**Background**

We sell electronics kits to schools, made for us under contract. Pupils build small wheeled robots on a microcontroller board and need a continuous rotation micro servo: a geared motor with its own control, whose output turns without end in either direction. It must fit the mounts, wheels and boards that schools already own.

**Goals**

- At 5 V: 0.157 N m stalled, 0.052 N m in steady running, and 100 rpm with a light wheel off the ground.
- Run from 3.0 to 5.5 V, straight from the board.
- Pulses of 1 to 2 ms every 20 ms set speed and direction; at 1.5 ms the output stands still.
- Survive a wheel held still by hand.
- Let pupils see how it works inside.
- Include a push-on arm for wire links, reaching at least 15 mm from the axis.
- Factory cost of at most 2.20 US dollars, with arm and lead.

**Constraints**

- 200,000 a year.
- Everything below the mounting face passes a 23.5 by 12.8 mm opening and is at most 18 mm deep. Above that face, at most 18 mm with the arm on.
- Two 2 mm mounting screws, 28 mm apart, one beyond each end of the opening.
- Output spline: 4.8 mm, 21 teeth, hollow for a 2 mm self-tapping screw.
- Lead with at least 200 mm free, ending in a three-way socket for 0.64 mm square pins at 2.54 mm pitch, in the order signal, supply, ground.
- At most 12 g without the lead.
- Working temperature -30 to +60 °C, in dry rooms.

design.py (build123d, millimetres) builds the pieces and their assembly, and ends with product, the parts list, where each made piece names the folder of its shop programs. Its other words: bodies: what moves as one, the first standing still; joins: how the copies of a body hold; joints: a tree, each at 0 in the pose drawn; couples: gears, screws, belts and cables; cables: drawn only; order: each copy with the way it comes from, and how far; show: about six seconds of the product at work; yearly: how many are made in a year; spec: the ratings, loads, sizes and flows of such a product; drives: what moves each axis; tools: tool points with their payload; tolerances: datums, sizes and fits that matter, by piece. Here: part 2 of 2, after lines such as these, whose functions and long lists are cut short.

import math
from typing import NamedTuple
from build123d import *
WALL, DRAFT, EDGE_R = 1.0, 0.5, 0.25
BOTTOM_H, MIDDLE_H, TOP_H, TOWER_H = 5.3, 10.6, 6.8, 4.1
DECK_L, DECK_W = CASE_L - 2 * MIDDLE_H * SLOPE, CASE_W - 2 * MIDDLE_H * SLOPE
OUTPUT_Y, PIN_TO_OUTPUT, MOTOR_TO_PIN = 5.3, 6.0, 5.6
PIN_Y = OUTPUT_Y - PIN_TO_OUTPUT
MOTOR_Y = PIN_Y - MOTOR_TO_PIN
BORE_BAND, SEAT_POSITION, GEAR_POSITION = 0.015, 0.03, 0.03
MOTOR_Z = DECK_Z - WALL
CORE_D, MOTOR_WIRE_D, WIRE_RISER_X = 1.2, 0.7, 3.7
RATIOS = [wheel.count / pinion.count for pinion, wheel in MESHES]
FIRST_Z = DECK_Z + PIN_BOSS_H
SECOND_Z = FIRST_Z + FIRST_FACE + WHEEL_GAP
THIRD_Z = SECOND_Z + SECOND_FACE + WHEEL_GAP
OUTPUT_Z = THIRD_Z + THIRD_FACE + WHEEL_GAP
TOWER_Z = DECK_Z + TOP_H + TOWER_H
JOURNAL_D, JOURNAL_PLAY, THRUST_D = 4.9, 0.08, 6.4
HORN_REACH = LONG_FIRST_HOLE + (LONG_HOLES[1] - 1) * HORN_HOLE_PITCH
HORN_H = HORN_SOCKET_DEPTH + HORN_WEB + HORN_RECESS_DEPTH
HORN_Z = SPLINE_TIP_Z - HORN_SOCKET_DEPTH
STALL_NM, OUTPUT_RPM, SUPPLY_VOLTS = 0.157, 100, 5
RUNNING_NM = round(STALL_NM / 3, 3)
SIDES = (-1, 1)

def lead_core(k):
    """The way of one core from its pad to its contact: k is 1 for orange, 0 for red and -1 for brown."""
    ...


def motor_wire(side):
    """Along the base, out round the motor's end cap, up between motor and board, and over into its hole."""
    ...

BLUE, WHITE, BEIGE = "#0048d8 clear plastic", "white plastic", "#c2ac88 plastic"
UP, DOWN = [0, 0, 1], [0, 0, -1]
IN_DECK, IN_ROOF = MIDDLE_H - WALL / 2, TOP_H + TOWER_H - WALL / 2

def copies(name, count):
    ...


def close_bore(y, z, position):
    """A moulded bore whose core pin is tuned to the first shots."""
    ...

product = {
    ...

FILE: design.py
    "joins": [
        ["Gear pin-1", "Middle case-1", "press"],
        ["Output axle-1", "Middle case-1", "press"],
        ["Motor pinion-1", "Motor rotor-1", "press"],
        ["Cross horn-1", "Output gear-1", "press"],  # a push fit by thumb; the teeth carry the torque, and the user adds the pack's screw
        *[[label, "Middle case-1", "glue"] for label in copies("Label", 2)],
    ],
    # All turn without end. Bores and teeth run in silicone grease, which is left undrawn
    "joints": [
        {"name": name, "type": "hinge", "on": "frame", "moves": name, "at": [0, y, z], "axis": UP}
        for name, y, z in (("output", OUTPUT_Y, TOWER_Z - WALL / 2), ("third gear", PIN_Y, THIRD_Z + 1), ("second gear", OUTPUT_Y, SECOND_Z + 1), ("first gear", PIN_Y, FIRST_Z + 1), ("rotor", MOTOR_Y, MOTOR_Z))
    ],
    "couples": [
        {"follows": "third gear", "drive": "output", "ratio": -RATIOS[3], "between": ["Third gear-1", "Output gear-1"]},
        {"follows": "second gear", "drive": "third gear", "ratio": -RATIOS[2], "between": ["Second gear-1", "Third gear-1"]},
        {"follows": "first gear", "drive": "second gear", "ratio": -RATIOS[1], "between": ["First gear-1", "Second gear-1"]},
        {"follows": "rotor", "drive": "first gear", "ratio": -RATIOS[0], "between": ["Motor pinion-1", "First gear-1"]},
    ],
    "drives": [{"joint": "output", "by": ["Motor can-1", "Motor rotor-1"], "rated": RUNNING_NM, "peak": STALL_NM, "speed": 6 * OUTPUT_RPM, "brake": False}],
    # A link in the horn's outermost hole, pulled with the running torque; the stall torque of 1.6 kg cm pulls three times as hard
    "tools": [{"on": "Cross horn-1", "at": [HORN_REACH, OUTPUT_Y, HORN_Z + HORN_H], "payload_kg": round(RUNNING_NM * 1000 / (9.81 * HORN_REACH), 2)}],
    # One rail, 3.0 to 5.5 V and 0.8 A stalled, comes from the user's controller through the plug: red to J1.2, brown to J1.3 (28 AWG).
    # Command: orange core to J1.1, through R1 to the microcontroller U1; there is no stop button or brake.
    # U1 runs the control board's firmware: the pulse sets direction and speed, and the motor stops from 1.45 to 1.55 ms or when pulses cease.
    # Motor: H-bridge Q1 to Q4 (SOT-23 MOSFETs, 4 A), through the red and the white wire from M1.
    # Stall guard: U1 reads the motor's back EMF through R3, and rests the motor once it has been blocked for a second; there is no encoder.
    # The lead is one flat ribbon, soldered to the board and crimped in the plug; it is drawn as three cores
    "cables": [
        *[{"d": CORE_D, "finish": colour, "through": lead_core(k)} for k, colour in ((1, "#ff9020 plastic"), (0, "#d82020 plastic"), (-1, "#4a2c22 plastic"))],
        *[{"d": MOTOR_WIRE_D, "finish": colour, "through": motor_wire(side)} for side, colour in ((1, WHITE), (-1, "red plastic"))],
    ],
    "order": [
        {"put": ["Middle case-1"]},
        {"put": ["Output axle-1"], "from": UP, "travel": 8},
        {"put": ["Gear pin-1"], "from": UP, "travel": 6},
        {"group": "motor", "steps": [
            {"put": ["Motor can-1", "Motor bush-1", "Motor end cap-1", *copies("Motor terminal", 2), "Motor rotor-1"]},
            {"put": ["Motor pinion-1"], "from": UP, "travel": 5},
        ]},
        {"put": ["@motor"], "from": DOWN, "travel": 16},
        *[{"put": [gear], "from": UP, "travel": 13} for gear in ("First gear-1", "Second gear-1", "Third gear-1", "Output gear-1")],
        {"put": ["Top cover-1"], "from": UP, "travel": 16},
        {"put": ["Control board-1"], "from": DOWN, "travel": 8},
        {"put": ["Plug housing-1", *copies("Plug contact", 3)], "from": UP, "travel": 6},  # it comes crimped on the lead, which is soldered to the board
        {"put": ["Bottom cover-1"], "from": DOWN, "travel": 8},
        {"put": copies("Case screw", 4), "from": DOWN, "travel": 23},
        *[{"put": [label], "from": [side, 0, 0], "travel": 5} for label, side in zip(copies("Label", 2), SIDES)],
        {"put": ["Cross horn-1"], "from": UP, "travel": 6},
    ],
    "show": [
        {"move": {"output": 180}, "seconds": 1.5},
        {"move": {"output": 900}, "seconds": 1.5, "steady": True},
        {"move": {"output": 900}, "seconds": 0.5},
        {"move": {"output": 0}, "seconds": 2.5},
    ],
    "tolerances": {
        "Middle case": {"datums": [[0, WALL / 2 - DECK_L / 2, MIDDLE_H], [0, PIN_Y, IN_DECK], [0, OUTPUT_Y, IN_DECK]],
                        "features": [close_bore(y, IN_DECK, SEAT_POSITION) for y in (PIN_Y, OUTPUT_Y, MOTOR_Y)]},
        "Top cover": {"datums": [[0, WALL / 2 - DECK_L / 2, 0], [0, OUTPUT_Y, IN_ROOF], [0, PIN_Y, IN_ROOF]],
                      "features": [close_bore(OUTPUT_Y, IN_ROOF, SEAT_POSITION), close_bore(PIN_Y, IN_ROOF, SEAT_POSITION)]},
        **{name: {"features": [close_bore(0, 1, GEAR_POSITION)]} for name in ("First gear", "Second gear", "Third gear")},
        "Output gear": {"features": [close_bore(0, 1, GEAR_POSITION),
                                     {"at": [JOURNAL_D / 2, 0, round(TOWER_Z - WALL / 2 - OUTPUT_Z, 2)], "size": [-BORE_BAND, BORE_BAND], "position": GEAR_POSITION}]},
    },
    "spec": {
        "grams": 10,
        "volts": SUPPLY_VOLTS,
        "celsius": [-30, 60],
        "loads": [{"joint": "output", "newton_metres": STALL_NM}],
    },
}
